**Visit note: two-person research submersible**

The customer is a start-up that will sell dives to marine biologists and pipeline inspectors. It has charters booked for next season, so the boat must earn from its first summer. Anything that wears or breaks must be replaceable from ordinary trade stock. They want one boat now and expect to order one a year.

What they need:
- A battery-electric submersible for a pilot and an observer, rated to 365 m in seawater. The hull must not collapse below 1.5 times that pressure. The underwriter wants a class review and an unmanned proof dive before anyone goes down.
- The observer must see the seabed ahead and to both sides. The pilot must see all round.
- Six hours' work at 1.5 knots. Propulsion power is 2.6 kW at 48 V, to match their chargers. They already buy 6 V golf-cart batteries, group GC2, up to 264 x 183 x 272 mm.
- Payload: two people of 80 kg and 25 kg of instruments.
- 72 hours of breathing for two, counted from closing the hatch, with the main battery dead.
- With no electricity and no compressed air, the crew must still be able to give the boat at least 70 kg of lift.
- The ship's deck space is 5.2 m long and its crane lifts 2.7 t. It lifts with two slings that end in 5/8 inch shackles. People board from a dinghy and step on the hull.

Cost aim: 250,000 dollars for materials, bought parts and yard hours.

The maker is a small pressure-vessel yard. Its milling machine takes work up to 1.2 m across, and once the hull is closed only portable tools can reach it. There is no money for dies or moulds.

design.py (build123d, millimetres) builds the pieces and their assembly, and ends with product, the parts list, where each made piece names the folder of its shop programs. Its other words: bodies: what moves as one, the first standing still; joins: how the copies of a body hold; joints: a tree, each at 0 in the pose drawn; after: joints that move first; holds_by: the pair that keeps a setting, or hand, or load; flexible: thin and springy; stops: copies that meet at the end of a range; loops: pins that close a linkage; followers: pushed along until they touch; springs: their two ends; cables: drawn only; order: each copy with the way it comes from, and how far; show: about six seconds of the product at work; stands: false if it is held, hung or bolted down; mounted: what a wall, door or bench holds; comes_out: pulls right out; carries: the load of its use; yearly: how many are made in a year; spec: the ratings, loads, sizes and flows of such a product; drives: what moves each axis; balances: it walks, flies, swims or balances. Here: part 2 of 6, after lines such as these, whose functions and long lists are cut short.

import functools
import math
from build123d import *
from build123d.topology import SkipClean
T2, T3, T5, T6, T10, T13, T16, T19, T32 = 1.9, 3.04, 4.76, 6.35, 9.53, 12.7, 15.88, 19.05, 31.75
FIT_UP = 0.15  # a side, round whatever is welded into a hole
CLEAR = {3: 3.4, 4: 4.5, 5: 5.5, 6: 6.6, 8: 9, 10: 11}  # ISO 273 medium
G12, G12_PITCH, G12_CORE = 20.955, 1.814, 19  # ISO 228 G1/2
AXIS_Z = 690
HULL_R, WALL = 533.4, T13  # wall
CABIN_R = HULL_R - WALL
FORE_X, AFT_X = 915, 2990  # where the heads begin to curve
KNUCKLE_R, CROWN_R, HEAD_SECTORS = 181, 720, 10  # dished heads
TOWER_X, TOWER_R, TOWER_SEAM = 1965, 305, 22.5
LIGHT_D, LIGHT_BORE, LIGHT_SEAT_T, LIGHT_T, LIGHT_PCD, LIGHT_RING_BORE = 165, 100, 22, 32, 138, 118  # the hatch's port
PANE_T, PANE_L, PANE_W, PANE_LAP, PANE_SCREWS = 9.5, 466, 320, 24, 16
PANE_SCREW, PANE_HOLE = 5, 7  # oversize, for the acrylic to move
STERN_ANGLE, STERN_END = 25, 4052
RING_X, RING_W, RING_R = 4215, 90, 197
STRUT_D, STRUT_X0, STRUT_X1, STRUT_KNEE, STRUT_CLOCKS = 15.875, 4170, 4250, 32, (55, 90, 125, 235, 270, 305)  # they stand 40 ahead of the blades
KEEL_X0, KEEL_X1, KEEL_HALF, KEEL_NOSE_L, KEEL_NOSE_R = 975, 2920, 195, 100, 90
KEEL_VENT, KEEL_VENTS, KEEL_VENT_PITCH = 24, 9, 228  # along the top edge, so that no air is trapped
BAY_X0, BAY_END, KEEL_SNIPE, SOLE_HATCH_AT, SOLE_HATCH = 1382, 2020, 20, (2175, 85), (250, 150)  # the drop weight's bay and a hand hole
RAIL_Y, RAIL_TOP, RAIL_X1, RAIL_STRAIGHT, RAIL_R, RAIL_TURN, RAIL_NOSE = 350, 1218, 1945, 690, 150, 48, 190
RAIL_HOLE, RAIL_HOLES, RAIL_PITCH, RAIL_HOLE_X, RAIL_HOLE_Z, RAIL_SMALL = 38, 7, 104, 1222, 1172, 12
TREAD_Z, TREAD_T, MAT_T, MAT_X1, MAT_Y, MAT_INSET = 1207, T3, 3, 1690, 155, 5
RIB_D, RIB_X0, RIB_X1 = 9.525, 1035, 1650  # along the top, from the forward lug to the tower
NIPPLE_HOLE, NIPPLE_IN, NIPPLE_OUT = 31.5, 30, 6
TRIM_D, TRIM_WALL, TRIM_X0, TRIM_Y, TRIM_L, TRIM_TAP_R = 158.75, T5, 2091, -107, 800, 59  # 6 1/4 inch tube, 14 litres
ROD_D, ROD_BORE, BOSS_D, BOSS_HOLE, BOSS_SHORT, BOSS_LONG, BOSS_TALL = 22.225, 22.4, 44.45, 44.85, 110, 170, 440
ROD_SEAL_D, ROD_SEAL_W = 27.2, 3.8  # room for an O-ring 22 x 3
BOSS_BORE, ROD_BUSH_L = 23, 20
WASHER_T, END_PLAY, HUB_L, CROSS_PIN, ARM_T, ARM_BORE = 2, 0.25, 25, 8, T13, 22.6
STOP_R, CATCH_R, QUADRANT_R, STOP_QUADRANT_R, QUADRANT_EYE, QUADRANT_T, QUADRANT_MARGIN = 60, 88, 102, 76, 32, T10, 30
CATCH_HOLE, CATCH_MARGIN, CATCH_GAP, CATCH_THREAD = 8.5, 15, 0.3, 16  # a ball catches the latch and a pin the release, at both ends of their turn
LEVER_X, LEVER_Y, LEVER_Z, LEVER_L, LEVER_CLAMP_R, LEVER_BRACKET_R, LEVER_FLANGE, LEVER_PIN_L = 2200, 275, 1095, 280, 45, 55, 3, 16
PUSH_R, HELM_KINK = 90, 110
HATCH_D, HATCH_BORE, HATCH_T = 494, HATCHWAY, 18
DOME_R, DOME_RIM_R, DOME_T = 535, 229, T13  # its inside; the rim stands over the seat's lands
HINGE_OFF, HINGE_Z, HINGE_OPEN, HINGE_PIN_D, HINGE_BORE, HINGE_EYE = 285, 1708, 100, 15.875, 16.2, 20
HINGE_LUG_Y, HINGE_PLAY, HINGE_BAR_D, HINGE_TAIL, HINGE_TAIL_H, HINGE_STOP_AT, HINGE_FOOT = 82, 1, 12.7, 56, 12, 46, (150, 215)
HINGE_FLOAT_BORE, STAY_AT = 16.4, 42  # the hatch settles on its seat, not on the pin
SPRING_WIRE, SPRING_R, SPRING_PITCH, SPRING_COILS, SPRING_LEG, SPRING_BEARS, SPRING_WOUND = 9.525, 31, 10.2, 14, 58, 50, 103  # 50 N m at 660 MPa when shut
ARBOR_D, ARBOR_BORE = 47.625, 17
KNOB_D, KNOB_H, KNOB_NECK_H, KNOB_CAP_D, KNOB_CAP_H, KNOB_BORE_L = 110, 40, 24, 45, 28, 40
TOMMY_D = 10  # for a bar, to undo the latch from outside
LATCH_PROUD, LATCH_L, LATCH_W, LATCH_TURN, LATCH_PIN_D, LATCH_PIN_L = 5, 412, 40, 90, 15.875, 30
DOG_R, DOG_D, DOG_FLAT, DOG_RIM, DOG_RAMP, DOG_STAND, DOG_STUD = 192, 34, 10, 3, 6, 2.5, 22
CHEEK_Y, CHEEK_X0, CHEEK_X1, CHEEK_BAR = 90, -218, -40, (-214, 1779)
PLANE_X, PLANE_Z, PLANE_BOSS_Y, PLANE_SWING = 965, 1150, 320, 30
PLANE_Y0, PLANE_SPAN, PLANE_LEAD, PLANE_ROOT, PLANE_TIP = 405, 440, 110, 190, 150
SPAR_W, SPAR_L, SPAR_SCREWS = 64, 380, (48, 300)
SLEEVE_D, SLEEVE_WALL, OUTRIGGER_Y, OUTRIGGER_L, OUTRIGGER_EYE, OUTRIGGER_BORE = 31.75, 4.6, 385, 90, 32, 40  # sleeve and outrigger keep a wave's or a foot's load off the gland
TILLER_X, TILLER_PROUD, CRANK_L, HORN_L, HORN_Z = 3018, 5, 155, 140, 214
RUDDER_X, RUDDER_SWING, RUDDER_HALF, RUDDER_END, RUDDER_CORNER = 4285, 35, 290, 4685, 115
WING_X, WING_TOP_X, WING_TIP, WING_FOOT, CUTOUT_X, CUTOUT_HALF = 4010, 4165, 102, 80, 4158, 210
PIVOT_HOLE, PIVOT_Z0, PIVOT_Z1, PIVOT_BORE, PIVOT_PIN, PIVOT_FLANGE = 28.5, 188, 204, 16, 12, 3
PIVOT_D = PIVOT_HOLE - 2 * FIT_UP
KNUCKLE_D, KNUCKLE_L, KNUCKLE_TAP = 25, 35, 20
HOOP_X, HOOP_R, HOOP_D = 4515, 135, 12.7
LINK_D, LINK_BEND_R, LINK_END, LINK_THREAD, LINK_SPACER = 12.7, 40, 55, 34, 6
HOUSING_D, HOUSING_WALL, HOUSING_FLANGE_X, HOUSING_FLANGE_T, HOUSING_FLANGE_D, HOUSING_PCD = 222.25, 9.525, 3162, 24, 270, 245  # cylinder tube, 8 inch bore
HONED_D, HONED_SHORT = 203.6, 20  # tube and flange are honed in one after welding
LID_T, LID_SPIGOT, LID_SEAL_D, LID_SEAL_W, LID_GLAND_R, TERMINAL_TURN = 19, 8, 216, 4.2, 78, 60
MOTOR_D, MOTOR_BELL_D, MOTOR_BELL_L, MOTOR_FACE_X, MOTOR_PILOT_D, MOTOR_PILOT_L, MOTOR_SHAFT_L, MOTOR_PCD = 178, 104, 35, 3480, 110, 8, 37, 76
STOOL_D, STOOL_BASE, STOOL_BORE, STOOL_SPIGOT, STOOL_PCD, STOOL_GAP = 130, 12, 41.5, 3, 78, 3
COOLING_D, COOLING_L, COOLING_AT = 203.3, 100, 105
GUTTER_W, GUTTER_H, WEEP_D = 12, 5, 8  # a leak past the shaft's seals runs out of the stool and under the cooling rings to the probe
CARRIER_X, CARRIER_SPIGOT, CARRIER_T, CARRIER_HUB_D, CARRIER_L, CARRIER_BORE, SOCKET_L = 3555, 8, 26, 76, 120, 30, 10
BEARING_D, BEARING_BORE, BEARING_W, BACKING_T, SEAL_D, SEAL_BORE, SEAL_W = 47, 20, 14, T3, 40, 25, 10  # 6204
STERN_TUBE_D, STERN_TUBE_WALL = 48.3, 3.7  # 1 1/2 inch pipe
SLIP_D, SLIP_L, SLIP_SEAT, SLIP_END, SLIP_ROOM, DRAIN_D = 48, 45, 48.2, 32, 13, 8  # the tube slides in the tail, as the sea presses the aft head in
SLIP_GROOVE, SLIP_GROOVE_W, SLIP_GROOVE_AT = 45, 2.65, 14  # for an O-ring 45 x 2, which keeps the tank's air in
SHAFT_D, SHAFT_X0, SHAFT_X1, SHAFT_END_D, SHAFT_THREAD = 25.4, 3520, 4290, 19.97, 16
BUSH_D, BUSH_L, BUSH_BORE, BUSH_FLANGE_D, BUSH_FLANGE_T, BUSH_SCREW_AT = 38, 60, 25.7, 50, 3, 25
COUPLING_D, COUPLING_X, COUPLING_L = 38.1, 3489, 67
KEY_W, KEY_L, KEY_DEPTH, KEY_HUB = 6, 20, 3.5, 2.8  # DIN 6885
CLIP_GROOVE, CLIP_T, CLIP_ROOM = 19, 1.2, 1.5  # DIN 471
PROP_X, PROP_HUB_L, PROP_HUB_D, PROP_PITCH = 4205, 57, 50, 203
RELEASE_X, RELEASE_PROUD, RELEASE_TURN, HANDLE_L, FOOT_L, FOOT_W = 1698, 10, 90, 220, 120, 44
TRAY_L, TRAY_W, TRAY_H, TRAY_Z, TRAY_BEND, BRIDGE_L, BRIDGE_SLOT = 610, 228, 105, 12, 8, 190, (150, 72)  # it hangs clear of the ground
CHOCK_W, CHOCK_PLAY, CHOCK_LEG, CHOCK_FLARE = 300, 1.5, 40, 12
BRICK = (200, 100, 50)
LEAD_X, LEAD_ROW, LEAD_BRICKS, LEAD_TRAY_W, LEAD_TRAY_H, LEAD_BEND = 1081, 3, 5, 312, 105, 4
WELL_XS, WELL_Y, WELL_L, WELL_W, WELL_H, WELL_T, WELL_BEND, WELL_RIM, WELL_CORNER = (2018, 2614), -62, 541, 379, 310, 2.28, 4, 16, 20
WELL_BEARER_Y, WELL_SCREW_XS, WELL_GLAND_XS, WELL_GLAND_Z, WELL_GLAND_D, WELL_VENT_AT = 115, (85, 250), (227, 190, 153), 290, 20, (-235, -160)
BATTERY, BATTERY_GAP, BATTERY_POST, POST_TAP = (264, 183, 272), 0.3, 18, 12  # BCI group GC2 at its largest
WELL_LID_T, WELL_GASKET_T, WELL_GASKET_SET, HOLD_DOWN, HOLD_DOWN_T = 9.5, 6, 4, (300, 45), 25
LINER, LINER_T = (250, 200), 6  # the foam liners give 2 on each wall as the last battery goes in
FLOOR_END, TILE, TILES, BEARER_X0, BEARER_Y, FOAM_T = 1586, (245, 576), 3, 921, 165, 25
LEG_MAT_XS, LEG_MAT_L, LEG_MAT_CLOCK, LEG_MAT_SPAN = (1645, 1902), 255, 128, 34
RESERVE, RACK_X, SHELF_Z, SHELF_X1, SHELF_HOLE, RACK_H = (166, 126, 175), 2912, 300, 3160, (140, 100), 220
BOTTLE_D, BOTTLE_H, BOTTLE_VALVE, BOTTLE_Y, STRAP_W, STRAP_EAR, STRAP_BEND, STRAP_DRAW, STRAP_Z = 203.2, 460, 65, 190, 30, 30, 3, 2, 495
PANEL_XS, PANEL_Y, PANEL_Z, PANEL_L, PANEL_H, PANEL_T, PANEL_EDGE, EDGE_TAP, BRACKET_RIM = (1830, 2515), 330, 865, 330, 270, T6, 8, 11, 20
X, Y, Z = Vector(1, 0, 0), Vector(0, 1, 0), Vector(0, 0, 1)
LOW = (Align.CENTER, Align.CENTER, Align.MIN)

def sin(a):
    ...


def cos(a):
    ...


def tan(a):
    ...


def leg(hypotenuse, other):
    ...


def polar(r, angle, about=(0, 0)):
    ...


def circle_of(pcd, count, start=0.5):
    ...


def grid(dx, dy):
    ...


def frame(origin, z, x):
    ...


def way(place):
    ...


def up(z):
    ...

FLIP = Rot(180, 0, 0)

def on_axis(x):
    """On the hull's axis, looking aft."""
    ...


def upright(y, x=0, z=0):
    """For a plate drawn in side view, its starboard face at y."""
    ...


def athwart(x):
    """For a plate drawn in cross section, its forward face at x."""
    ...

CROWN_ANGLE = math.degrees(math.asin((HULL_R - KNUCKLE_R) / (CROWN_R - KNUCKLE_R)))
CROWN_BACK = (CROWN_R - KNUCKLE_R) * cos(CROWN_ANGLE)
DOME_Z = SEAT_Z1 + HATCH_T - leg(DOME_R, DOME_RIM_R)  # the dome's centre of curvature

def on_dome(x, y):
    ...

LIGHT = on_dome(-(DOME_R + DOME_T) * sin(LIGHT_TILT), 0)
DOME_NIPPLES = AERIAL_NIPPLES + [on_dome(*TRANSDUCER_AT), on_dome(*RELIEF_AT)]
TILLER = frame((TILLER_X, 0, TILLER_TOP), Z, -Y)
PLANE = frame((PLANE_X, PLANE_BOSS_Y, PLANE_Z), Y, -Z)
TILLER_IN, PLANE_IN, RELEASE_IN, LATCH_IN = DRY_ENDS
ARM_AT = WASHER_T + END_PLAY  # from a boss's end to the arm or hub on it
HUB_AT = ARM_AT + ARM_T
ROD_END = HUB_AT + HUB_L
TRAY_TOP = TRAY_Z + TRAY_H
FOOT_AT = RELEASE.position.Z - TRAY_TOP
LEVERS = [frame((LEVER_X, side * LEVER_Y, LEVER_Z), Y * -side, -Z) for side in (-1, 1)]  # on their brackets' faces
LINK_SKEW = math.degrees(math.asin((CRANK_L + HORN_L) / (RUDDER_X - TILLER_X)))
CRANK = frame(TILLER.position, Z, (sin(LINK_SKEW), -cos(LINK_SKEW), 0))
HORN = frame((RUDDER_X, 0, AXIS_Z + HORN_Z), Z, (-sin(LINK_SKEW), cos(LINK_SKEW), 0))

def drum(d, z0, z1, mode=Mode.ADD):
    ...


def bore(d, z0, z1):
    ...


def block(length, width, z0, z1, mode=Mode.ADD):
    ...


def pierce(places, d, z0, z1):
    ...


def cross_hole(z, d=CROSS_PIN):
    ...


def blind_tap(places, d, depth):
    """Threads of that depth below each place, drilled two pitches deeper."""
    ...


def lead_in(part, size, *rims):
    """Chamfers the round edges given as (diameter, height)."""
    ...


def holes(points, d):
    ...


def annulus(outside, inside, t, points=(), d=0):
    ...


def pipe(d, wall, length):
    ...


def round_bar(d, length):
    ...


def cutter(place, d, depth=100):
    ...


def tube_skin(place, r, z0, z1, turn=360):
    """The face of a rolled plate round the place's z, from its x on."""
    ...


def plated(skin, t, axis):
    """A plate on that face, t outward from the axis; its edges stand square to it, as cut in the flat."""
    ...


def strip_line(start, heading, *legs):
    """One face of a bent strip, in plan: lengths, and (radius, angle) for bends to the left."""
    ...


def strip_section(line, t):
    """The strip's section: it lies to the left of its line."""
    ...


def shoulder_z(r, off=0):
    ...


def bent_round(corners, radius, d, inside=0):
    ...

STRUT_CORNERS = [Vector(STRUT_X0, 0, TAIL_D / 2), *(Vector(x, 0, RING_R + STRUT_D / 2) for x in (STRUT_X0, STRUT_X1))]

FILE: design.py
def make_ring_strut():
    """It stands square on the tail, and its knee laps the ring's outside."""
    return bent_round(STRUT_CORNERS, STRUT_KNEE, STRUT_D)


# ---------------------------------------------------------------- keel and treads

KEEL_IN = KEEL_HALF - T6
KEEL_H = AXIS_Z - leg(HULL_R, KEEL_IN)


def make_keel_side():
    with BuildPart() as side:
        with BuildSketch():
            Rectangle(KEEL_X1 - KEEL_X0, KEEL_H, align=Align.MIN)
            with Locations(((KEEL_X1 - KEEL_X0) / 2, KEEL_H)), GridLocations(KEEL_VENT_PITCH, 0, KEEL_VENTS, 1):
                Circle(KEEL_VENT / 2, mode=Mode.SUBTRACT)
        extrude(amount=T6)
    return side.part


def make_keel_floor():
    with BuildPart() as floor:
        with BuildSketch():
            Rectangle(2 * KEEL_IN, KEEL_H, align=(Align.CENTER, Align.MIN))
            holes([(0, AXIS_Z)], 2 * HULL_R)
            holes([(-KEEL_IN, KEEL_H), (KEEL_IN, KEEL_H), (0, T6)], 2 * KEEL_SNIPE)  # for air above and water below
        extrude(amount=T6)
    return floor.part


SOLE_X0 = BAY_END + T6
SOLE_L = KEEL_X1 - T6 - SOLE_X0


def make_keel_sole():
    with BuildPart() as sole:
        with BuildSketch():
            Rectangle(SOLE_L, 2 * KEEL_IN, align=(Align.MIN, Align.CENTER))
            with Locations((SOLE_HATCH_AT[0] - SOLE_X0, SOLE_HATCH_AT[1])):
                RectangleRounded(*SOLE_HATCH, 30, mode=Mode.SUBTRACT)  # the keel floods here, and the trim hoses are fitted through it
        extrude(amount=T5)
    return sole.part


def make_ballast_sole():
    with BuildPart() as sole:
        with BuildSketch():
            Rectangle(BAY_X0 - KEEL_X0 - T6, 2 * KEEL_IN, align=(Align.MIN, Align.CENTER))
        extrude(amount=T5)
    return sole.part


def make_keel_cheek():
    with BuildPart() as cheek:
        with BuildSketch() as side:
            Rectangle(KEEL_NOSE_L, KEEL_H, align=(Align.MAX, Align.MIN))
            fillet(side.vertices().group_by(Axis.X)[0].sort_by(Axis.Y)[0], KEEL_NOSE_R)
        extrude(amount=T6)
    return cheek.part


def keel_nose_line():
    return strip_line((-KEEL_NOSE_L, KEEL_H), 270, KEEL_H - KEEL_NOSE_R, (KEEL_NOSE_R, 90), KEEL_NOSE_L - KEEL_NOSE_R)


def make_keel_nose():
    head_r = HULL_R - KNUCKLE_R + leg(KNUCKLE_R, FORE_X - (KEEL_X0 - KEEL_NOSE_L + T6))
    with BuildPart() as nose:
        extrude(strip_section(keel_nose_line(), T6), amount=2 * KEEL_IN, dir=Z)
        pierce([frame((0, AXIS_Z, KEEL_IN), X, Y)], 2 * head_r, -2 * KEEL_NOSE_L, 0)
    return nose.part


TRIM_TAPS = circle_of(2 * TRIM_TAP_R, 2)  # air at the top, water at the bottom


def make_trim_tank():
    return pipe(TRIM_D, TRIM_WALL, TRIM_L)


def make_trim_tank_cap():
    return annulus(TRIM_D - TRIM_WALL, 0, T16)


def make_trim_tank_head():
    return annulus(TRIM_D - TRIM_WALL, 0, T16, TRIM_TAPS, G12)  # G1/2


RAIL_FOOT = AXIS_Z + leg(HULL_R, RAIL_Y - TREAD_T)


def rail_plan(inset, side=1, z=0, nose=RAIL_NOSE):
    return strip_line((RAIL_X1, side * (RAIL_Y - inset), z), 180, RAIL_STRAIGHT, (RAIL_R - inset, side * RAIL_TURN), nose)


def rail_line(side):
    """The outer face of the starboard rail (side 1), or the inner face of the port one."""
    return rail_plan(TREAD_T * (side < 0), side)


def rail():
    """The starboard rail: its forward end curves inboard and runs out on the hull."""
    inner = rail_plan(TREAD_T, z=RAIL_FOOT)
    hull = cutter(on_axis(TOWER_X), 2 * HULL_R, 1500)
    faces = [Face.extrude(e, Z * (RAIL_TOP - RAIL_FOOT)) for e in inner]
    bend = Axis(inner[1].arc_center, Z)
    with BuildSketch(Plane.XZ.offset(-RAIL_Y)) as pattern:
        with Locations(*[(RAIL_HOLE_X + k * RAIL_PITCH, RAIL_HOLE_Z) for k in range(RAIL_HOLES)]):
            Circle(RAIL_HOLE / 2)
            with Locations(*[polar(k * 21, -52, (RAIL_PITCH / 2 + 2, 0)) for k in (-1, 0, 1)]):
                Circle(RAIL_SMALL / 2)
    punched = extrude(pattern.sketch, amount=RAIL_R / 2)
    with BuildPart() as plate:
        extrude((faces[0] - punched).faces()[0], amount=TREAD_T, dir=Y)
        add(plated(faces[1] - hull - punched, TREAD_T, bend))
        extrude((faces[2] - hull).faces()[0], amount=TREAD_T, dir=Y.rotate(Axis.Z, RAIL_TURN))
    return plate.part


def make_starboard_rail():
    return rail()


def make_port_rail():
    plate = rail()
    with BuildPart() as port:
        add(mirror(plate, Plane.XZ, mode=Mode.PRIVATE))
    return port.part


def tread_plan(inset, edge):
    """Between the starboard rail and a line so far from the centre."""
    inner = rail_plan(TREAD_T + inset, nose=2 * RAIL_NOSE)
    with BuildSketch() as plan:
        with BuildLine():
            add(inner)
            Polyline(inner[-1] @ 1, (RAIL_X1, (inner[-1] @ 1).Y), inner[0] @ 0)
        make_face()
        Rectangle(3 * RAIL_X1, 2 * edge, mode=Mode.SUBTRACT)
    return plan.sketch


def make_tread():
    with BuildPart() as tread:
        with BuildSketch():
            add(tread_plan(0, leg(HULL_R, TREAD_Z - AXIS_Z)))
            holes([(TOWER_X, 0)], 2 * (TOWER_R + FIT_UP))
        extrude(amount=TREAD_T)
    return tread.part


def make_tread_mat():
    with BuildPart() as mat:
        with BuildSketch():
            add(tread_plan(MAT_INSET, MAT_Y))
            Rectangle(2 * MAT_X1, 2 * RAIL_Y, mode=Mode.INTERSECT)
        extrude(amount=MAT_T)
    return mat.part


def make_deck_rib():
    return round_bar(RIB_D, RIB_X1 - RIB_X0)


# ---------------------------------------------------------------- rods through the hull


def rod_boss(length):
    """Each end takes a bush, and an O-ring on it; their seats are finished after welding."""
    depth = ROD_BUSH_L + ROD_SEAL_W
    with BuildPart() as boss:
        drum(BOSS_D, -length, 0)
        bore(BOSS_BORE, -length, 0)
        bore(ROD_SEAL_D, -depth, 0)
        bore(ROD_SEAL_D, -length, depth - length)
        lead_in(boss, 0.5, *((d, z) for d in (BOSS_D, ROD_SEAL_D) for z in (0, -length)))
    return boss.part


def make_long_boss():
    return rod_boss(BOSS_LONG)


def make_tall_boss():
    """It brings the release handle up to the pilot's knees."""
    return rod_boss(BOSS_TALL)


def make_short_boss():
    return rod_boss(BOSS_SHORT)


def make_rod_bush():
    d = ROD_SEAL_D - 0.08
    with BuildPart() as bush:
        drum(d, 0, ROD_BUSH_L)
        bore(ROD_BORE, 0, ROD_BUSH_L)
        lead_in(bush, 0.6, (d, 0))
    return bush.part


def make_thrust_washer():
    return annulus(BOSS_D, ARM_BORE, WASHER_T)


def make_hub():
    with BuildPart() as hub:
        drum(BOSS_D, 0, HUB_L)
        bore(ROD_BORE, 0, HUB_L)
        lead_in(hub, 0.5, (BOSS_D, HUB_L), (ROD_BORE, 0), (ROD_BORE, HUB_L))
        cross_hole(HUB_L / 2)
    return hub.part


def rod_pins(boss, *outside):
    return [-boss - HUB_AT - HUB_L / 2, *outside]


TILLER_PINS = rod_pins(BOSS_LONG, HUB_AT + HUB_L / 2)
PLANE_PINS = rod_pins(BOSS_LONG, ARM_AT + HUB_L / 2)
RELEASE_PINS = rod_pins(BOSS_TALL, ARM_AT + HUB_L / 2, FOOT_AT + ARM_T + HUB_L / 2)
LATCH_PINS = rod_pins(BOSS_SHORT, ARM_AT + KNOB_NECK_H / 2)
SPAR_AT = PLANE_Y0 - PLANE_BOSS_Y + 10


def control_rod(pins, end):
    start = pins[0] - HUB_L / 2
    with BuildPart() as rod:
        drum(ROD_D, start, end)
        lead_in(rod, 1.5, (ROD_D, start), (ROD_D, end))  # eases the O-rings on
        for z in pins:
            cross_hole(z)
    return rod.part


def make_tiller_rod():
    return control_rod(TILLER_PINS, ROD_END)


def make_plane_shaft():
    return control_rod(PLANE_PINS, SPAR_AT + SPAR_L + 10)


def make_release_rod():
    return control_rod(RELEASE_PINS, FOOT_AT + ARM_T + HUB_L)


def make_latch_rod():
    return control_rod(LATCH_PINS, ARM_AT + KNOB_BORE_L - 4)


def lever(length, tip, points, eye=ARM_BORE):
    """An arm along x that is welded under a hub, or turns on a bush; points are (x, diameter)."""
    with BuildPart() as arm:
        with BuildSketch():
            Polygon((0, -BOSS_D / 2 - 4), (length, -tip), (length, tip), (0, BOSS_D / 2 + 4), align=None)
            Circle(BOSS_D / 2 + 4)
            with Locations((length, 0)):
                Circle(tip)
            holes([(0, 0)], eye)
            for x, d in points:
                holes([(x, 0)], d)
        extrude(amount=ARM_T)
    return arm.part


def make_tiller():
    return lever(PUSH_R, 15, [(STOP_R, 10), (PUSH_R, 12)])  # tapped


def make_steering_crank():
    return lever(CRANK_L, 15, [(CRANK_L, 12)])  # tapped


def make_plane_lever():
    return make_tiller()


def make_hand_lever():
    return lever(LEVER_L, 15, [(LEVER_CLAMP_R, 10), (PUSH_R, 12), (LEVER_L, CLEAR[10])], PIVOT_BORE)  # M10 and M12 tapped


def make_lever_bracket():
    """It hangs from the shell; the lever's clamp knob bears on its face."""
    top = AXIS_Z + leg(CABIN_R, LEVER_Y + T13) - LEVER_Z
    with BuildPart() as bracket:
        with BuildSketch():
            Circle(LEVER_BRACKET_R)
            with Locations((-top, 0)):
                Rectangle(LEVER_L, LEVER_L, align=(Align.MAX, Align.CENTER), mode=Mode.SUBTRACT)
            holes([(0, 0)], 10)  # tapped
        extrude(amount=T13)
    return bracket.part


def cross_bar(length, width, taps=()):
    with BuildPart() as bar:
        with BuildSketch():
            SlotOverall(length, width)
            Circle(BOSS_D / 2 + 4)
            holes([(0, 0)], ARM_BORE)
            for d in taps:
                holes(taps[d], d)
        extrude(amount=ARM_T)
    return bar.part


DOG_HOLES = circle_of(2 * DOG_R, 2, 0)
CATCH_AT = (CATCH_R, 0)
LATCH_TAPS, HANDLE_TAPS = {10: [(STOP_R, 0), *DOG_HOLES], CATCH_THREAD: [CATCH_AT]}, {10: [(STOP_R, 0)], CATCH_THREAD: [CATCH_AT]}


def make_latch_bar():
    return cross_bar(LATCH_L, LATCH_W, LATCH_TAPS)


def make_release_handle():
    return cross_bar(HANDLE_L, LATCH_W, HANDLE_TAPS)


def make_release_foot():
    return cross_bar(FOOT_L, FOOT_W)


def quadrant(start, end, r=STOP_QUADRANT_R, margin=QUADRANT_MARGIN, catches=()):
    """Its slot stops the arm's M10 screw at both ends; a plunger, where the arm has one, drops into its holes."""
    play = math.degrees(0.25 / STOP_R)
    with BuildPart() as plate:
        with BuildSketch():
            with BuildLine():
                rim = CenterArc((0, 0), r, start - margin, end - start + 2 * margin)
                Polyline(rim @ 1, (0, 0), rim @ 0)
            make_face()
            Circle(QUADRANT_EYE)
            holes([(0, 0)], BOSS_HOLE)
            SlotArc(Edge.make_circle(STOP_R, start_angle=start + play, end_angle=end - play), 10.5, mode=Mode.SUBTRACT)
            if catches:
                holes([polar(CATCH_R, a) for a in catches], CATCH_HOLE)
        extrude(amount=QUADRANT_T)
    return plate.part


def make_quarter_quadrant():
    return quadrant(0, LATCH_TURN, QUADRANT_R, CATCH_MARGIN, (0, LATCH_TURN))


def make_plane_quadrant():
    return quadrant(-PLANE_SWING, PLANE_SWING)


# ---------------------------------------------------------------- hatch


def make_hatch_ring():
    with BuildPart() as ring:
        drum(HATCH_D, 0, HATCH_T)
        bore(HATCH_BORE, 0, HATCH_T)
        lead_in(ring, 2, (HATCH_D, 0), (HATCH_D, HATCH_T), (HATCH_BORE, 0), (HATCH_BORE, HATCH_T))
    return ring.part


DOME_EDGE = math.degrees(math.asin(DOME_RIM_R / DOME_R))


def make_hatch_dome():
    with BuildPart() as dome:
        with BuildSketch(Plane.XZ):
            Circle(DOME_R + DOME_T)
            Circle(DOME_R, mode=Mode.SUBTRACT)
            Polygon((0, 0), polar(2 * DOME_R, 90 - DOME_EDGE), (0, 2 * DOME_R), align=None, mode=Mode.INTERSECT)
        revolve(axis=Axis.Z)
        pierce([on_dome(0, 0)], BOSS_HOLE, -30, 5)
        pierce([LIGHT], LIGHT_D + 2 * FIT_UP, -30, 5)
        pierce(DOME_NIPPLES, NIPPLE_HOLE, -30, 5)
    return dome.part


def dome_arc(y, x0, x1):
    """Three points on the dome's outside in the plane y, from the tower's axis."""
    return [(x, DOME_Z + leg(DOME_R + DOME_T, math.hypot(x, y))) for x in (x0, (x0 + x1) / 2, x1)]


def make_guard_cheek():
    foot = dome_arc(CHEEK_Y, CHEEK_X0, CHEEK_X1)
    x, z = CHEEK_BAR
    with BuildPart() as cheek:
        with BuildSketch() as side:
            with BuildLine():
                ThreePointArc(*foot)
                Polyline(foot[-1], (CHEEK_X1 - 35, z + 22), (x - 14, z + 10), foot[0])
            make_face()
            fillet(side.vertices().sort_by(Axis.Y)[-2:], 10)
            holes([CHEEK_BAR], CLEAR[6])
        extrude(amount=T6)
    return cheek.part


GUARD_BAR_ENDS, GUARD_BAR_TAP = [up(2 * CHEEK_Y), FLIP], 12


def make_guard_bar():
    with BuildPart() as bar:
        drum(HINGE_BAR_D, 0, 2 * CHEEK_Y)
        blind_tap(GUARD_BAR_ENDS, 6, GUARD_BAR_TAP)
    return bar.part


TOMMY_AT = KNOB_NECK_H + KNOB_H + KNOB_CAP_H / 2


def make_latch_knob():
    top = KNOB_NECK_H + KNOB_H
    with BuildPart() as knob:
        drum(BOSS_D, 0, KNOB_NECK_H)
        drum(KNOB_D, KNOB_NECK_H, top)
        drum(KNOB_CAP_D, top, top + KNOB_CAP_H)
        bore(ROD_BORE, 0, KNOB_BORE_L)
        lead_in(knob, 3, (KNOB_D, KNOB_NECK_H), (KNOB_D, top), (KNOB_CAP_D, top + KNOB_CAP_H))
        lead_in(knob, 0.5, (ROD_BORE, 0))
        cross_hole(KNOB_NECK_H / 2)
        cross_hole(TOMMY_AT, TOMMY_D)
    return knob.part


DOG_H = DOG_RIM + (DOG_D - DOG_FLAT) / 2 * tan(DOG_RAMP)


def make_latch_dog():
    """Its cone rides under a pin in the seat and draws the hatch down; its thread sets by how much."""
    with BuildPart() as dog:
        drum(10, -DOG_STUD, 0)  # M10
        drum(DOG_D, 0, DOG_RIM)
        with Locations(up(DOG_RIM)):
            Cone(DOG_D / 2, DOG_FLAT / 2, DOG_H - DOG_RIM, align=LOW)
        lead_in(dog, 1, (10, -DOG_STUD))
    return dog.part


def make_latch_pin():
    return round_bar(LATCH_PIN_D, LATCH_PIN_L)


# The hinge in side view, from its pin: the stop bar meets the arm's tail when the hatch is open.
HINGE = upright(0, TOWER_X + HINGE_OFF, HINGE_Z)
STOP_BAR = tuple(Vector(HINGE_STOP_AT, -HINGE_TAIL_H - HINGE_BAR_D / 2).rotate(Axis.Z, -HINGE_OPEN))[:2]
SPRING_REACH = SPRING_R + SPRING_WIRE / 2 + HINGE_BAR_D / 2
SPRING_BAR = (-SPRING_BEARS, SPRING_REACH)
HINGE_ARM_Y = HINGE_LUG_Y + T10 + HINGE_PLAY
HINGE_BAR_L = 2 * (HINGE_ARM_Y + T10)
HINGE_PIN_HOLES = [side * (HINGE_BAR_L / 2 + 2 * END_PLAY + CROSS_PIN / 2) for side in (-1, 1)]


def make_hinge_lug():
    foot = [(leg(r, HINGE_LUG_Y) - HINGE_OFF, shoulder_z(r, 0.1) - HINGE_Z) for r in (246, 280, 298)]
    with BuildPart() as lug:
        with BuildSketch():
            with BuildLine():
                ThreePointArc(*foot)
                Polyline(foot[-1], (HINGE_EYE, 0), polar(HINGE_EYE, 140), (foot[0][0] + 5, -26), foot[0])
            make_face()
            Circle(HINGE_EYE)
            holes([(0, 0)], HINGE_BORE)
            holes([STOP_BAR], HINGE_BAR_D + 0.1)
            holes([polar(STAY_AT, -HINGE_OPEN)], CLEAR[10])  # the stay knob's screw enters here to hold the hatch open
        extrude(amount=T10)
    return lug.part


def make_hinge_arm():
    foot = [(x - HINGE_OFF, z - HINGE_Z) for x, z in dome_arc(HINGE_ARM_Y, *HINGE_FOOT)]
    with BuildPart() as arm:
        with BuildSketch():
            with BuildLine():
                ThreePointArc(*foot)
                Polyline(foot[-1], (-36, foot[-1][1]), polar(HINGE_EYE, 217), (HINGE_TAIL, -HINGE_TAIL_H), (HINGE_TAIL, HINGE_TAIL_H), polar(HINGE_EYE, 60),
                         (10 - SPRING_BEARS, SPRING_REACH + 17), (foot[0][0], SPRING_REACH + 10), foot[0])
            make_face()
            Circle(HINGE_EYE)
            holes([(0, 0)], HINGE_FLOAT_BORE)
            holes([SPRING_BAR], HINGE_BAR_D + 0.1)
            holes([(STAY_AT, 0)], 10)  # tapped
        extrude(amount=T10)
    return arm.part


def make_hinge_bar():
    return round_bar(HINGE_BAR_D, HINGE_BAR_L)


def make_hinge_pin():
    half = HINGE_PIN_HOLES[1] + 10
    with BuildPart() as pin:
        drum(HINGE_PIN_D, -half, half)
        lead_in(pin, 1, (HINGE_PIN_D, -half), (HINGE_PIN_D, half))
        for z in HINGE_PIN_HOLES:
            cross_hole(z)
    return pin.part


def make_spring_arbor():
    half = HINGE_LUG_Y - 0.5
    with BuildPart() as arbor:
        drum(ARBOR_D, -half, half)
        bore(ARBOR_BORE, -half, half)
        lead_in(arbor, 1, (ARBOR_D, -half), (ARBOR_D, half))
    return arbor.part


# The spring's wire runs from the leg under the hatch's bar, clockwise round the arbor, to the leg on the stop bar.
SPRING_EXIT = math.degrees(math.atan2(STOP_BAR[1], STOP_BAR[0]) + math.acos(SPRING_REACH / math.hypot(*STOP_BAR)))
SPRING_ANGLE = 360 * SPRING_COILS + 90 - SPRING_EXIT
SPRING_L = SPRING_PITCH * SPRING_ANGLE / 360
SPRING_FOOT = leg(math.hypot(*STOP_BAR), SPRING_REACH) + 8


def spring_coil():
    return Edge.make_helix(SPRING_PITCH, SPRING_L, SPRING_R, lefthand=True).moved(Pos(0, 0, -SPRING_L / 2) * Rot(0, 0, 90))


def spring_tips():
    coil = spring_coil()
    return coil @ 0 - X * SPRING_LEG, coil @ 1 + X.rotate(Axis.Z, -SPRING_ANGLE) * SPRING_FOOT


def make_hatch_spring():
    coil, tips = spring_coil(), spring_tips()
    blend = 20 / SPRING_ANGLE  # the legs stand square to the axis
    cuts = [blend + (1 - 2 * blend) * k / SPRING_COILS for k in range(SPRING_COILS + 1)]
    legs = Edge.make_line(tips[0], coil @ 0), Edge.make_line(coil @ 1, tips[1])
    lead = Edge.make_spline([coil @ 0, coil @ blend], [legs[0] % 1, coil % blend])
    tail = Edge.make_spline([coil @ (1 - blend), coil @ 1], [coil % (1 - blend), legs[1] % 0])
    path = Wire([legs[0], lead, *(coil.trim(a, b) for a, b in zip(cuts, cuts[1:])), tail, legs[1]])
    with BuildPart() as spring:
        with BuildSketch(Plane(tips[0], z_dir=X)):
            Circle(SPRING_WIRE / 2)
        sweep(path=path)
    return spring.part


# ---------------------------------------------------------------- dive plane

SPAR_HOLES = [(x, SPAR_L / 2 + y) for x, y in grid(*SPAR_SCREWS)]


SLEEVE_AT = ARM_AT + HUB_L + 1
SLEEVE_L = SPAR_AT + SPAR_L - SLEEVE_AT
OUTRIGGER_H = PLANE_Z - AXIS_Z - leg(HULL_R, OUTRIGGER_Y)


def make_plane_sleeve():
    return pipe(SLEEVE_D, SLEEVE_WALL, SLEEVE_L)


def make_plane_outrigger():
    with BuildPart() as outrigger:
        with BuildSketch():
            Polygon((0, -OUTRIGGER_EYE), (OUTRIGGER_H, -OUTRIGGER_L / 2), (OUTRIGGER_H, OUTRIGGER_L / 2), (0, OUTRIGGER_EYE), align=None)
            Circle(OUTRIGGER_EYE)
            holes([(0, 0)], OUTRIGGER_BORE)  # set in line with the gland on a dummy shaft
        extrude(amount=T13)
    return outrigger.part


def make_plane_bush():
    return flanged_bush(OUTRIGGER_BORE + 0.1, SLEEVE_D + 0.35, T13, OUTRIGGER_BORE + 8, LEVER_FLANGE)


def make_plane_spar():
    with BuildPart() as spar:
        with BuildSketch():
            RectangleRounded(SPAR_W, SPAR_L, 5, align=(Align.CENTER, Align.MIN))
            holes(SPAR_HOLES, PANE_SCREW)  # tapped
        extrude(amount=T6)
    return spar.part


def make_dive_plane():
    with BuildPart() as plane:
        with BuildSketch() as plan:
            Polygon((-PLANE_LEAD, -10), (PLANE_ROOT, -10), (PLANE_TIP, PLANE_SPAN), (-PLANE_LEAD, PLANE_SPAN), align=None)
            fillet(plan.vertices(), 20)
            holes(SPAR_HOLES, PANE_HOLE)
        extrude(amount=PANE_T)
    return plane.part


# ---------------------------------------------------------------- steering

KNUCKLE_Z = PIVOT_Z1 + PIVOT_FLANGE

RUDDER_STOP = (RING_X + RING_W - RUDDER_X + T6 / 2 * sin(RUDDER_SWING)) / cos(RUDDER_SWING)  # this edge meets the guard ring, hard over


def make_rudder():
    def x(at):
        return at - RUDDER_X

    notch = KNUCKLE_D / 2
    half = [(RUDDER_STOP, 0), (x(RUDDER_END), 0), (x(RUDDER_END), RUDDER_HALF), (x(WING_TOP_X), RUDDER_HALF), (x(WING_X), WING_TIP + 20), (x(WING_X), WING_TIP),
            (x(WING_X) + 60, WING_FOOT), (x(CUTOUT_X) - 20, WING_FOOT), (x(CUTOUT_X), WING_FOOT + 12), (x(CUTOUT_X), CUTOUT_HALF), (-notch, CUTOUT_HALF),
            (-notch, KNUCKLE_Z + KNUCKLE_L), (notch, KNUCKLE_Z + KNUCKLE_L), (notch, CUTOUT_HALF), (RUDDER_STOP, CUTOUT_HALF)]
    with BuildPart() as rudder:
        with BuildSketch() as side:
            Polygon(*half, align=None)
            fillet(side.vertices().group_by(Axis.X)[-1].sort_by(Axis.Y)[-1], RUDDER_CORNER)
            fillet([v for v in side.vertices() if (v.X, v.Y) in (half[3], half[9])], 25)
            mirror(about=Plane.XZ)
        extrude(amount=T6)
    return rudder.part


def make_rudder_hoop():
    with BuildPart() as hoop:
        Torus(HOOP_R, HOOP_D / 2)
    return hoop.part


def make_rudder_knuckle():
    with BuildPart() as knuckle:
        drum(KNUCKLE_D, 0, KNUCKLE_L)
        lead_in(knuckle, 0.5, (KNUCKLE_D, 0))
        blind_tap([FLIP], 10, KNUCKLE_TAP)
    return knuckle.part


def make_rudder_horn():
    tip = polar(HORN_L, 90 + LINK_SKEW)
    with BuildPart() as horn:
        with BuildSketch():
            Polygon((-55, T6 / 2), (40, T6 / 2), polar(15, 25, tip), polar(15, 170, tip), align=None)
            with Locations(tip):
                Circle(15)
            holes([(0, 0)], KNUCKLE_D + 2 * FIT_UP)
            holes([tip], 12)  # tapped
        extrude(amount=ARM_T)
    return horn.part


def make_pivot_boss():
    h = PIVOT_Z1 - PIVOT_Z0
    with BuildPart() as boss:
        drum(PIVOT_D, 0, h)
        bore(PIVOT_BORE, 0, h)
        lead_in(boss, 0.5, (PIVOT_D, 0), (PIVOT_BORE, h))
    return boss.part


def flanged_bush(d, inside, length, flange, t):
    with BuildPart() as bush:
        drum(d, -length, 0)
        drum(flange, 0, t)
        bore(inside, -length, t)
        lead_in(bush, 0.5, (d, -length), (inside, t))
    return bush.part


def make_pivot_bush():
    return flanged_bush(PIVOT_BORE + 0.1, PIVOT_PIN + 0.3, PIVOT_Z1 - PIVOT_Z0 - 0.5, KNUCKLE_D, PIVOT_FLANGE - 0.5)


def make_lever_bush():
    return flanged_bush(PIVOT_BORE + 0.1, PIVOT_PIN + 0.3, ARM_T, KNUCKLE_D, LEVER_FLANGE)


ROD_END_BALL, ROD_END_WIDTH, ROD_END_EYE, ROD_END_EYE_W, ROD_END_H, ROD_END_TAP = 22.225, 16, 30, 12, 50, 22  # ISO 12240-4, M12
BALL_AT = ARM_T + LINK_SPACER + ROD_END_WIDTH / 2
LINK_BALLS = [CRANK * Pos(CRANK_L, 0, ARM_AT + BALL_AT), HORN * Pos(HORN_L, 0, BALL_AT)]
LINK_SPAN = LINK_BALLS[1].position - LINK_BALLS[0].position
LINK = frame(LINK_BALLS[0].position, Z, (LINK_SPAN.X, LINK_SPAN.Y, 0))
LINK_RUN, LINK_START = math.hypot(LINK_SPAN.X, LINK_SPAN.Y), ROD_END_H - ROD_END_TAP + 4
LINK_CORNERS = [(LINK_START, 0, 0), (LINK_START + LINK_END, 0, 0), (LINK_RUN - LINK_START - LINK_END, 0, LINK_SPAN.Z), (LINK_RUN - LINK_START, 0, LINK_SPAN.Z)]


def threaded_rod(corners):
    """Round bar through these corners, M12 at both ends."""
    corners = [Vector(c) for c in corners]
    with BuildPart() as rod:
        with BuildLine() as path:
            if len(corners) > 2:
                FilletPolyline(*corners, radius=LINK_BEND_R)
            else:
                Line(*corners)
        with BuildSketch(Plane(corners[0], z_dir=X)):
            Circle(LINK_D / 2)
        sweep(path=path.line)
        with Locations(*(Location(Plane(end, z_dir=inner - end)) for end, inner in (corners[:2], corners[:-3:-1]))):
            bore(LINK_D + 1, 0, LINK_THREAD)
            drum(12, 0, LINK_THREAD)  # M12
    return rod.part


def make_steering_link():
    return threaded_rod(LINK_CORNERS)


def tiller_angle(rudder):
    """How far the link turns the tiller, at that angle of the rudder."""
    reach = Vector(polar(HORN_L, 90 + LINK_SKEW + rudder, (RUDDER_X - TILLER_X, 0)))
    corner = math.acos((CRANK_L**2 + reach.length**2 - LINK_RUN**2) / (2 * CRANK_L * reach.length))
    return math.degrees(math.atan2(reach.Y, reach.X) - corner) + 90 - LINK_SKEW


TILLER_SWING = sorted(round(tiller_angle(side * RUDDER_SWING), 2) for side in (-1, 1))


def make_tiller_quadrant():
    """It takes the pilot's force off the link when the rudder is hard over."""
    return quadrant(-TILLER_SWING[1], -TILLER_SWING[0])


# Each push rod runs from a ball on its hand lever to one on the tiller or the plane's lever.
HELM_BALLS, PLANE_BALLS = ([hand * Pos(PUSH_R, 0, LEVER_FLANGE + ARM_T - BALL_AT) * FLIP, arm * Pos(PUSH_R, 0, ARM_AT + BALL_AT)] for hand, arm in zip(LEVERS, (TILLER_IN, PLANE_IN)))
PLANE_SPAN_TO = PLANE_BALLS[1].position - PLANE_BALLS[0].position
PLANE_ROD = frame(PLANE_BALLS[0].position, PLANE_SPAN_TO.cross(Z), PLANE_SPAN_TO)
PLANE_ROD_CORNERS = [(LINK_START, 0, 0), (PLANE_SPAN_TO.length - LINK_START, 0, 0)]
HELM_SPAN = HELM_BALLS[1].position - HELM_BALLS[0].position
HELM_ROD, HELM_OFFSET = frame(HELM_BALLS[0].position, X.cross(HELM_SPAN), X), math.hypot(HELM_SPAN.Y, HELM_SPAN.Z)
HELM_ROD_CORNERS = [(LINK_START, 0, 0), (HELM_KINK, 0, 0), (HELM_SPAN.X - HELM_KINK, HELM_OFFSET, 0), (HELM_SPAN.X - LINK_START, HELM_OFFSET, 0)]


def make_plane_rod():
    return threaded_rod(PLANE_ROD_CORNERS)


def make_helm_rod():
    """Cranked alike at both ends, it balances between its balls."""
    return threaded_rod(HELM_ROD_CORNERS)


def lever_angle(balls, shaft, angle):
    """How far a hand lever swings about y, when the shaft at its rod's other end turns by that angle."""
    near, far = (ball.position for ball in balls)
    reach = shaft.position + (far - shaft.position).rotate(Axis((0, 0, 0), way(shaft)), angle) - near - Z * PUSH_R
    corner = math.acos((PUSH_R**2 + reach.length**2 - (far - near).length**2) / (2 * PUSH_R * math.hypot(reach.X, reach.Z)))
    toward = math.atan2(-reach.X, -reach.Z)
    return round(math.degrees(toward - math.copysign(corner, toward)), 2)


HELM_SWING = sorted(lever_angle(HELM_BALLS, TILLER, angle) for angle in TILLER_SWING)
PLANE_LEVER_SWING = sorted(lever_angle(PLANE_BALLS, PLANE, side * PLANE_SWING) for side in (-1, 1))


def make_link_spacer():
    return annulus(15.5, 12.2, LINK_SPACER)


# ---------------------------------------------------------------- propeller drive

HOUSING_BORE = HOUSING_D - 2 * HOUSING_WALL
HOUSING_X = HOUSING_FLANGE_X + HOUSING_FLANGE_T
HOUSING_L = CARRIER_X + CARRIER_SPIGOT - HOUSING_X
HOUSING_HOLES, MOTOR_HOLES, STOOL_HOLES = circle_of(HOUSING_PCD, 16), circle_of(MOTOR_PCD, 4), circle_of(STOOL_PCD, 4)
CARRIER_TAPS, CARRIER_TAP = [Pos(x, y, 0) * FLIP for x, y in STOOL_HOLES], 11
LID_GLANDS = circle_of(2 * LID_GLAND_R, 3, 0.75)  # thermostat and leak probe at the top, then the motor's two leads
MOTOR_TERMINALS = circle_of(2 * LID_GLAND_R, 3, 0.75 + 3 * TERMINAL_TURN / 360)
MOTOR_X = HOUSING_FLANGE_X + LID_SPIGOT
BEARING_X = CARRIER_X + STOOL_SPIGOT
SHOULDER_X = BEARING_X + 2 * BEARING_W
SEAL_X = SHOULDER_X + BACKING_T
SEAL_END_X = SEAL_X + 2 * SEAL_W + 4
STERN_TUBE_X = CARRIER_X + CARRIER_L - SOCKET_L
STERN_TUBE_L = STERN_END + SLIP_END - STERN_TUBE_X
KEY_XS = (MOTOR_FACE_X + MOTOR_SHAFT_L - 15, SHAFT_X0 + 16, PROP_X + PROP_HUB_L / 2)
SHAFT_THREAD_X = PROP_X + PROP_HUB_L - 2


def make_motor_housing():
    with BuildPart() as housing:
        add(pipe(HOUSING_D, HOUSING_WALL, HOUSING_L))
        bore(HONED_D, 0, HOUSING_L - HONED_SHORT)
    return housing.part


def make_housing_flange():
    with BuildPart() as flange:
        drum(HOUSING_FLANGE_D, 0, HOUSING_FLANGE_T)
        bore(HONED_D, 0, HOUSING_FLANGE_T)
        bore(LID_SEAL_D, 0, LID_SEAL_W)
        lead_in(flange, 1, (HOUSING_FLANGE_D, 0), (HOUSING_FLANGE_D, HOUSING_FLANGE_T))
        lead_in(flange, 0.5, (LID_SEAL_D, 0), (HONED_D, LID_SEAL_W))
        pierce(HOUSING_HOLES, 8, 0, HOUSING_FLANGE_T)  # tapped
    return flange.part


def make_housing_lid():
    with BuildPart() as lid:
        drum(HOUSING_FLANGE_D, -LID_T, 0)
        drum(HONED_D - 0.2, 0, LID_SPIGOT)
        lead_in(lid, 1, (HOUSING_FLANGE_D, -LID_T), (HONED_D - 0.2, LID_SPIGOT))
        pierce(HOUSING_HOLES + MOTOR_HOLES, CLEAR[8], -LID_T, LID_SPIGOT)
        pierce(LID_GLANDS, G12, -LID_T, LID_SPIGOT)  # G1/2
    return lid.part


def make_bearing_carrier():
    spigot, socket = round(HOUSING_BORE - 2 * FIT_UP, 1), STERN_TUBE_D + 2 * FIT_UP
    with BuildPart() as carrier:
        drum(spigot, 0, CARRIER_SPIGOT)
        drum(HOUSING_D - 0.1, CARRIER_SPIGOT, CARRIER_T)
        drum(CARRIER_HUB_D, CARRIER_T, CARRIER_L)
        bore(BEARING_D, 0, SEAL_X - CARRIER_X)  # H7
        bore(SEAL_D, 0, SEAL_X - CARRIER_X + 2 * SEAL_W)
        bore(CARRIER_BORE, 0, CARRIER_L)
        bore(socket, CARRIER_L - SOCKET_L, CARRIER_L)
        lead_in(carrier, 1, (spigot, 0), (CARRIER_HUB_D, CARRIER_L), (socket, CARRIER_L))
        lead_in(carrier, 0.5, (BEARING_D, 0), (SEAL_D, SEAL_X - CARRIER_X))
        blind_tap(CARRIER_TAPS, 6, CARRIER_TAP)
    return carrier.part


STOOL_L, STOOL_WALL = CARRIER_X - MOTOR_FACE_X - STOOL_GAP, (STOOL_D - MOTOR_PILOT_D) / 2
WEEP_HOLE = frame((0, -STOOL_D / 2, -STOOL_BASE - WEEP_D), -Y, Z)  # at the bottom, as fitted


def make_motor_stool():
    """It centres the motor on the shaft and carries the bearings' thrust; the motor's pilot slides in it, so the lid cannot clamp the bearings."""
    with BuildPart() as stool:
        drum(STOOL_D, -STOOL_L, 0)
        drum(BEARING_D - 0.05, 0, STOOL_SPIGOT)
        bore(MOTOR_PILOT_D, -STOOL_L, -STOOL_BASE)
        bore(STOOL_BORE, -STOOL_L, STOOL_SPIGOT)
        lead_in(stool, 1, (MOTOR_PILOT_D, -STOOL_L), (STOOL_D, -STOOL_L), (STOOL_D, 0))
        lead_in(stool, 0.3, (BEARING_D - 0.05, STOOL_SPIGOT))
        pierce(STOOL_HOLES, CLEAR[6], -STOOL_BASE, 0)
        pierce([WEEP_HOLE], WEEP_D, -STOOL_WALL - 1, 0)
    return stool.part


def make_cooling_ring():
    """It fills the gap round the motor, and leads its heat through a film of grease to the housing and the sea. Its gutter lies at the bottom, free of grease."""
    with BuildPart() as ring:
        drum(COOLING_D, 0, COOLING_L)
        bore(MOTOR_D + 0.1, 0, COOLING_L)
        lead_in(ring, 1, *((d, z) for d in (COOLING_D, MOTOR_D + 0.1) for z in (0, COOLING_L)))
        with Locations((0, -COOLING_D / 2)):
            block(GUTTER_W, 2 * GUTTER_H, 0, COOLING_L, Mode.SUBTRACT)
    return ring.part


def make_seal_backing():
    return annulus(BEARING_D - 0.2, 31, BACKING_T)


def make_stern_tube():
    groove = STERN_TUBE_L - SLIP_GROOVE_AT
    with BuildPart() as tube:
        drum(STERN_TUBE_D, 0, STERN_TUBE_L - SLIP_L)
        drum(SLIP_D, 0, STERN_TUBE_L)
        bore(STERN_TUBE_D, groove - SLIP_GROOVE_W / 2, groove + SLIP_GROOVE_W / 2)
        drum(SLIP_GROOVE, 0, STERN_TUBE_L)
        bore(STERN_TUBE_D - 2 * STERN_TUBE_WALL, 0, STERN_TUBE_L)
        lead_in(tube, 1, (SLIP_D, STERN_TUBE_L))
    return tube.part


def make_stern_bush():
    return flanged_bush(BUSH_D + 0.1, BUSH_BORE, BUSH_L, BUSH_FLANGE_D, BUSH_FLANGE_T)


@functools.cache
def keyseat_room():
    with BuildPart() as room:
        with BuildSketch(Plane((0, BEARING_BORE / 2 - KEY_DEPTH, 0), x_dir=Z, z_dir=Y)):
            SlotOverall(KEY_L, KEY_W)
        extrude(amount=KEY_W)
    return room.part


def hub_keyway(z0, z1):
    with Locations((0, (BEARING_BORE / 2 + KEY_HUB) / 2, 0)):
        block(KEY_W, BEARING_BORE / 2 + KEY_HUB, z0, z1, Mode.SUBTRACT)


def make_propeller_shaft():
    """Along z, with the hull's stations."""
    seat = keyseat_room()
    with BuildPart() as shaft:
        drum(SHAFT_END_D, SHAFT_X0, BEARING_X)
        drum(BEARING_BORE + 0.01, BEARING_X, SHOULDER_X)  # k6
        drum(SEAL_BORE, SHOULDER_X, SEAL_END_X)
        with Locations(up(SEAL_END_X - 2)):
            Cone(SEAL_BORE / 2, SHAFT_D / 2, 2, align=LOW)
        drum(SHAFT_D, SEAL_END_X, PROP_X)
        drum(SHAFT_END_D, PROP_X, SHAFT_THREAD_X)
        drum(SHAFT_THREAD, SHAFT_THREAD_X, SHAFT_X1)  # M16
        lead_in(shaft, 1, (SHAFT_END_D, SHAFT_X0), (SHAFT_THREAD, SHAFT_X1))
        lead_in(shaft, 0.5, (SEAL_BORE, SHOULDER_X))
        bore(SHAFT_D, BEARING_X - CLIP_ROOM, BEARING_X)
        drum(CLIP_GROOVE, BEARING_X - CLIP_ROOM, BEARING_X)
        with Locations(*map(up, KEY_XS[1:])):
            add(seat, mode=Mode.SUBTRACT)
    return shaft.part


def make_shaft_coupling():
    with BuildPart() as sleeve:
        drum(COUPLING_D, 0, COUPLING_L)
        bore(BEARING_BORE, 0, COUPLING_L)
        lead_in(sleeve, 1, *((d, z) for d in (COUPLING_D, BEARING_BORE) for z in (0, COUPLING_L)))
        hub_keyway(0, COUPLING_L)
    return sleeve.part


# ---------------------------------------------------------------- drop weight


def channel_line(width, height, t, bend):
    """A channel's outside, open upward."""
    r = bend + t
    return strip_line((-width / 2, height), 270, height - r, (r, 90), width - 2 * r, (r, 90), height - r)


def channel_end(width, height, t, bend):
    with BuildPart() as end:
        with BuildSketch(Pos(0, t, 0)) as plate:
            Rectangle(width - 2 * t, height - t, align=(Align.CENTER, Align.MIN))
            fillet(plate.vertices().group_by(Axis.Y)[0], bend + 0.5)
        extrude(amount=t)
    return end.part


def tray_line():
    return channel_line(TRAY_W, TRAY_H, T5, TRAY_BEND)


def make_weight_tray():
    with BuildPart() as tray:
        extrude(strip_section(tray_line(), T5), amount=TRAY_L, dir=Z)
    return tray.part


def make_tray_end():
    return channel_end(TRAY_W, TRAY_H, T5, TRAY_BEND)


def make_tray_bridge():
    with BuildPart() as bridge:
        with BuildSketch():
            Rectangle(BRIDGE_L, TRAY_W)
            SlotOverall(*BRIDGE_SLOT, mode=Mode.SUBTRACT)  # the foot passes through here as the tray falls, with six times the room that the chocks leave the tray
        extrude(amount=T10)
    return bridge.part


def make_weight_chock():
    """Two stand astride the tray, one at each end of its bridge, and keep it centred on the foot."""
    half, roof = TRAY_W / 2 + CHOCK_PLAY, TRAY_TOP + CHOCK_PLAY
    with BuildPart() as chock:
        with BuildSketch():
            Polygon((0, roof), (half, roof), (half, roof - CHOCK_FLARE), (half + CHOCK_FLARE, roof - CHOCK_LEG), (CHOCK_W / 2, roof - CHOCK_LEG), (CHOCK_W / 2, KEEL_H), (0, KEEL_H), align=None)
            mirror(about=Plane.YZ)
            holes([(0, AXIS_Z)], 2 * HULL_R)
        extrude(amount=T10)
    return chock.part


# ---------------------------------------------------------------- cabin


LEAD_TRAY_L = BRICK[0] + 8
LEAD_Z = AXIS_Z - leg(CABIN_R, LEAD_TRAY_L / 2)
FLOOR_Z = LEAD_Z + LEAD_TRAY_H  # the tray's rim bears the floor's middle


def lead_tray_line():
    return channel_line(LEAD_TRAY_W, LEAD_TRAY_H, T3, LEAD_BEND)


def make_trim_tray():
    with BuildPart() as tray:
        extrude(strip_section(lead_tray_line(), T3), amount=LEAD_TRAY_L, dir=Z)
    return tray.part


def make_trim_tray_end():
    return channel_end(LEAD_TRAY_W, LEAD_TRAY_H, T3, LEAD_BEND)


def seat_depth(half, r, radius):
    """How far from the hull's axis a channel's back lies, when its corner, rounded to r and so far out, rests on that radius."""
    return leg(radius - r, half - r) + r


WELL_ZS = [AXIS_Z - seat_depth(WELL_W / 2 + abs(y), WELL_BEND + WELL_T, CABIN_R) for y in (WELL_Y, 0)]
WELLS = [Pos(WELL_XS[0], WELL_Y, WELL_ZS[0]), Pos(WELL_XS[1], 0, WELL_ZS[1]) * Rot(0, 0, 180)]  # under the middle of each one's floor
LID_SIZE, LID_Z = (WELL_L + 2 * WELL_RIM, WELL_W + 2 * WELL_RIM), WELL_H + WELL_GASKET_SET
WELL_HOLES = [p for x in WELL_SCREW_XS for p in grid(2 * x, WELL_W + WELL_RIM)] + circle_of(WELL_L + WELL_RIM, 2, 0)
WELL_WAYS = [frame((x, -WELL_W / 2, WELL_GLAND_Z), -Y, X) for x in WELL_GLAND_XS]  # plus, minus, probe
BATTERY_X, BATTERY_Y = ((size + BATTERY_GAP) / 2 for size in BATTERY[:2])
TROUGH = athwart(-WELL_L / 2)


def well_line():
    return channel_line(WELL_W, WELL_H, WELL_T, WELL_BEND)


def make_battery_well():
    with BuildPart() as well:
        extrude(strip_section(well_line(), WELL_T), amount=WELL_L, dir=Z)
        pierce([TROUGH.inverse() * p for p in WELL_WAYS], WELL_GLAND_D + 0.3, -WELL_T, 0)
    return well.part


def make_well_end():
    return channel_end(WELL_W, WELL_H, WELL_T, WELL_BEND)


def well_frame(inset, t, d):
    """The lid's outline and screw holes, open from so far inside the well's outside."""
    with BuildPart() as rim:
        with BuildSketch():
            RectangleRounded(*LID_SIZE, WELL_CORNER)
            Rectangle(WELL_L - 2 * inset, WELL_W - 2 * inset, mode=Mode.SUBTRACT)
            holes(WELL_HOLES, d)
        extrude(amount=t)
    return rim.part


def make_well_rim():
    return well_frame(-FIT_UP, T5, 6)  # tapped


def make_well_gasket():
    return well_frame(WELL_T, WELL_GASKET_T, CLEAR[6])


def make_well_lid():
    with BuildPart() as lid:
        with BuildSketch():
            RectangleRounded(*LID_SIZE, WELL_CORNER)
            holes(WELL_HOLES, CLEAR[6])
            holes([WELL_VENT_AT], G12)  # G1/2
        extrude(amount=WELL_LID_T)
    return lid.part


WELL_BEARER_FOOT = AXIS_Z - leg(CABIN_R, WELL_BEARER_Y + T5)


def make_well_bearer():
    with BuildPart() as bearer:
        with BuildSketch():
            Rectangle(WELL_L - 2 * WELL_RIM, WELL_ZS[0] - WELL_BEARER_FOOT, align=(Align.CENTER, Align.MIN))
        extrude(amount=T5)
    return bearer.part


def rubber_pad(size, t):
    with BuildPart() as pad:
        with BuildSketch():
            RectangleRounded(*size, 5)
        extrude(amount=t)
    return pad.part


def make_hold_down():
    return rubber_pad(HOLD_DOWN, HOLD_DOWN_T)


def make_well_liner():
    return rubber_pad(LINER, LINER_T)


TILE_XS = [FLOOR_END - (k + 0.5) * TILE[0] for k in range(TILES)]
TILE_HOLES = [(0, side * BEARER_Y) for side in (-1, 1)]
BEARER_FOOT = AXIS_Z - leg(CABIN_R, BEARER_Y + T10 / 2)
BEARER_HOLES = [frame((x - BEARER_X0, FLOOR_Z - BEARER_FOOT, T10 / 2), Y, X) for x in TILE_XS]


def make_floor_bearer():
    with BuildPart() as bearer:
        with BuildSketch():
            Rectangle(FLOOR_END - BEARER_X0, FLOOR_Z - BEARER_FOOT, align=Align.MIN)
        extrude(amount=T10)
        blind_tap(BEARER_HOLES, 5, EDGE_TAP)
    return bearer.part


def floor_plank(t, d):
    with BuildPart() as tile:
        with BuildSketch():
            RectangleRounded(TILE[0] - 1, TILE[1], 5)
            holes(TILE_HOLES, d)
        extrude(amount=t)
    return tile.part


def make_floor_tile():
    return floor_plank(T5, CLEAR[5])


def make_floor_mat():
    return floor_plank(FOAM_T, 26)


def make_leg_mat():
    skin = tube_skin(Location(), CABIN_R, 0, LEG_MAT_L, LEG_MAT_SPAN)
    with BuildPart() as mat:
        add(plated(skin, -FOAM_T, Axis.Z))
    return mat.part


def feet(size):
    """A cased unit's two screws."""
    return [(side * (size[0] / 2 + 8), 0) for side in (-1, 1)]


STRAP_R = BOTTLE_D / 2
STRAP_SCREW = STRAP_R + T2 + STRAP_EAR - 11
OXYGEN_X = RACK_X + T6 + STRAP_R
RACK_HOLES = [(side * BOTTLE_Y + ear * STRAP_SCREW, STRAP_Z) for side in (-1, 1) for ear in (-1, 1)]
SHELF_HOLES = [(OXYGEN_X + x, y) for x, y in feet(RESERVE)]


def shelf_edge(x):
    """Where the shelf's underside meets the aft head."""
    past, knuckle = max(0, x - AFT_X), KNUCKLE_R - WALL
    r = HULL_R - KNUCKLE_R + leg(knuckle, past) if past < knuckle * cos(CROWN_ANGLE) else leg(CROWN_R - WALL, CROWN_BACK + past)
    return x, leg(r, AXIS_Z - SHELF_Z + T5)


def make_bottle_shelf():
    stations = [RACK_X] + [AFT_X + k * (SHELF_X1 - AFT_X) / 4 for k in range(5)]
    with BuildPart() as shelf:
        with BuildSketch():
            Polygon((SHELF_X1, 0), *map(shelf_edge, stations[::-1]), (RACK_X, 0), align=None)
            mirror(about=Plane.XZ)
            with Locations((OXYGEN_X, 0)):
                RectangleRounded(*SHELF_HOLE, 20, mode=Mode.SUBTRACT)  # a hand hole to the bilge, under the reserve battery
            holes(SHELF_HOLES, 5)  # tapped
        extrude(amount=T5)
    return shelf.part
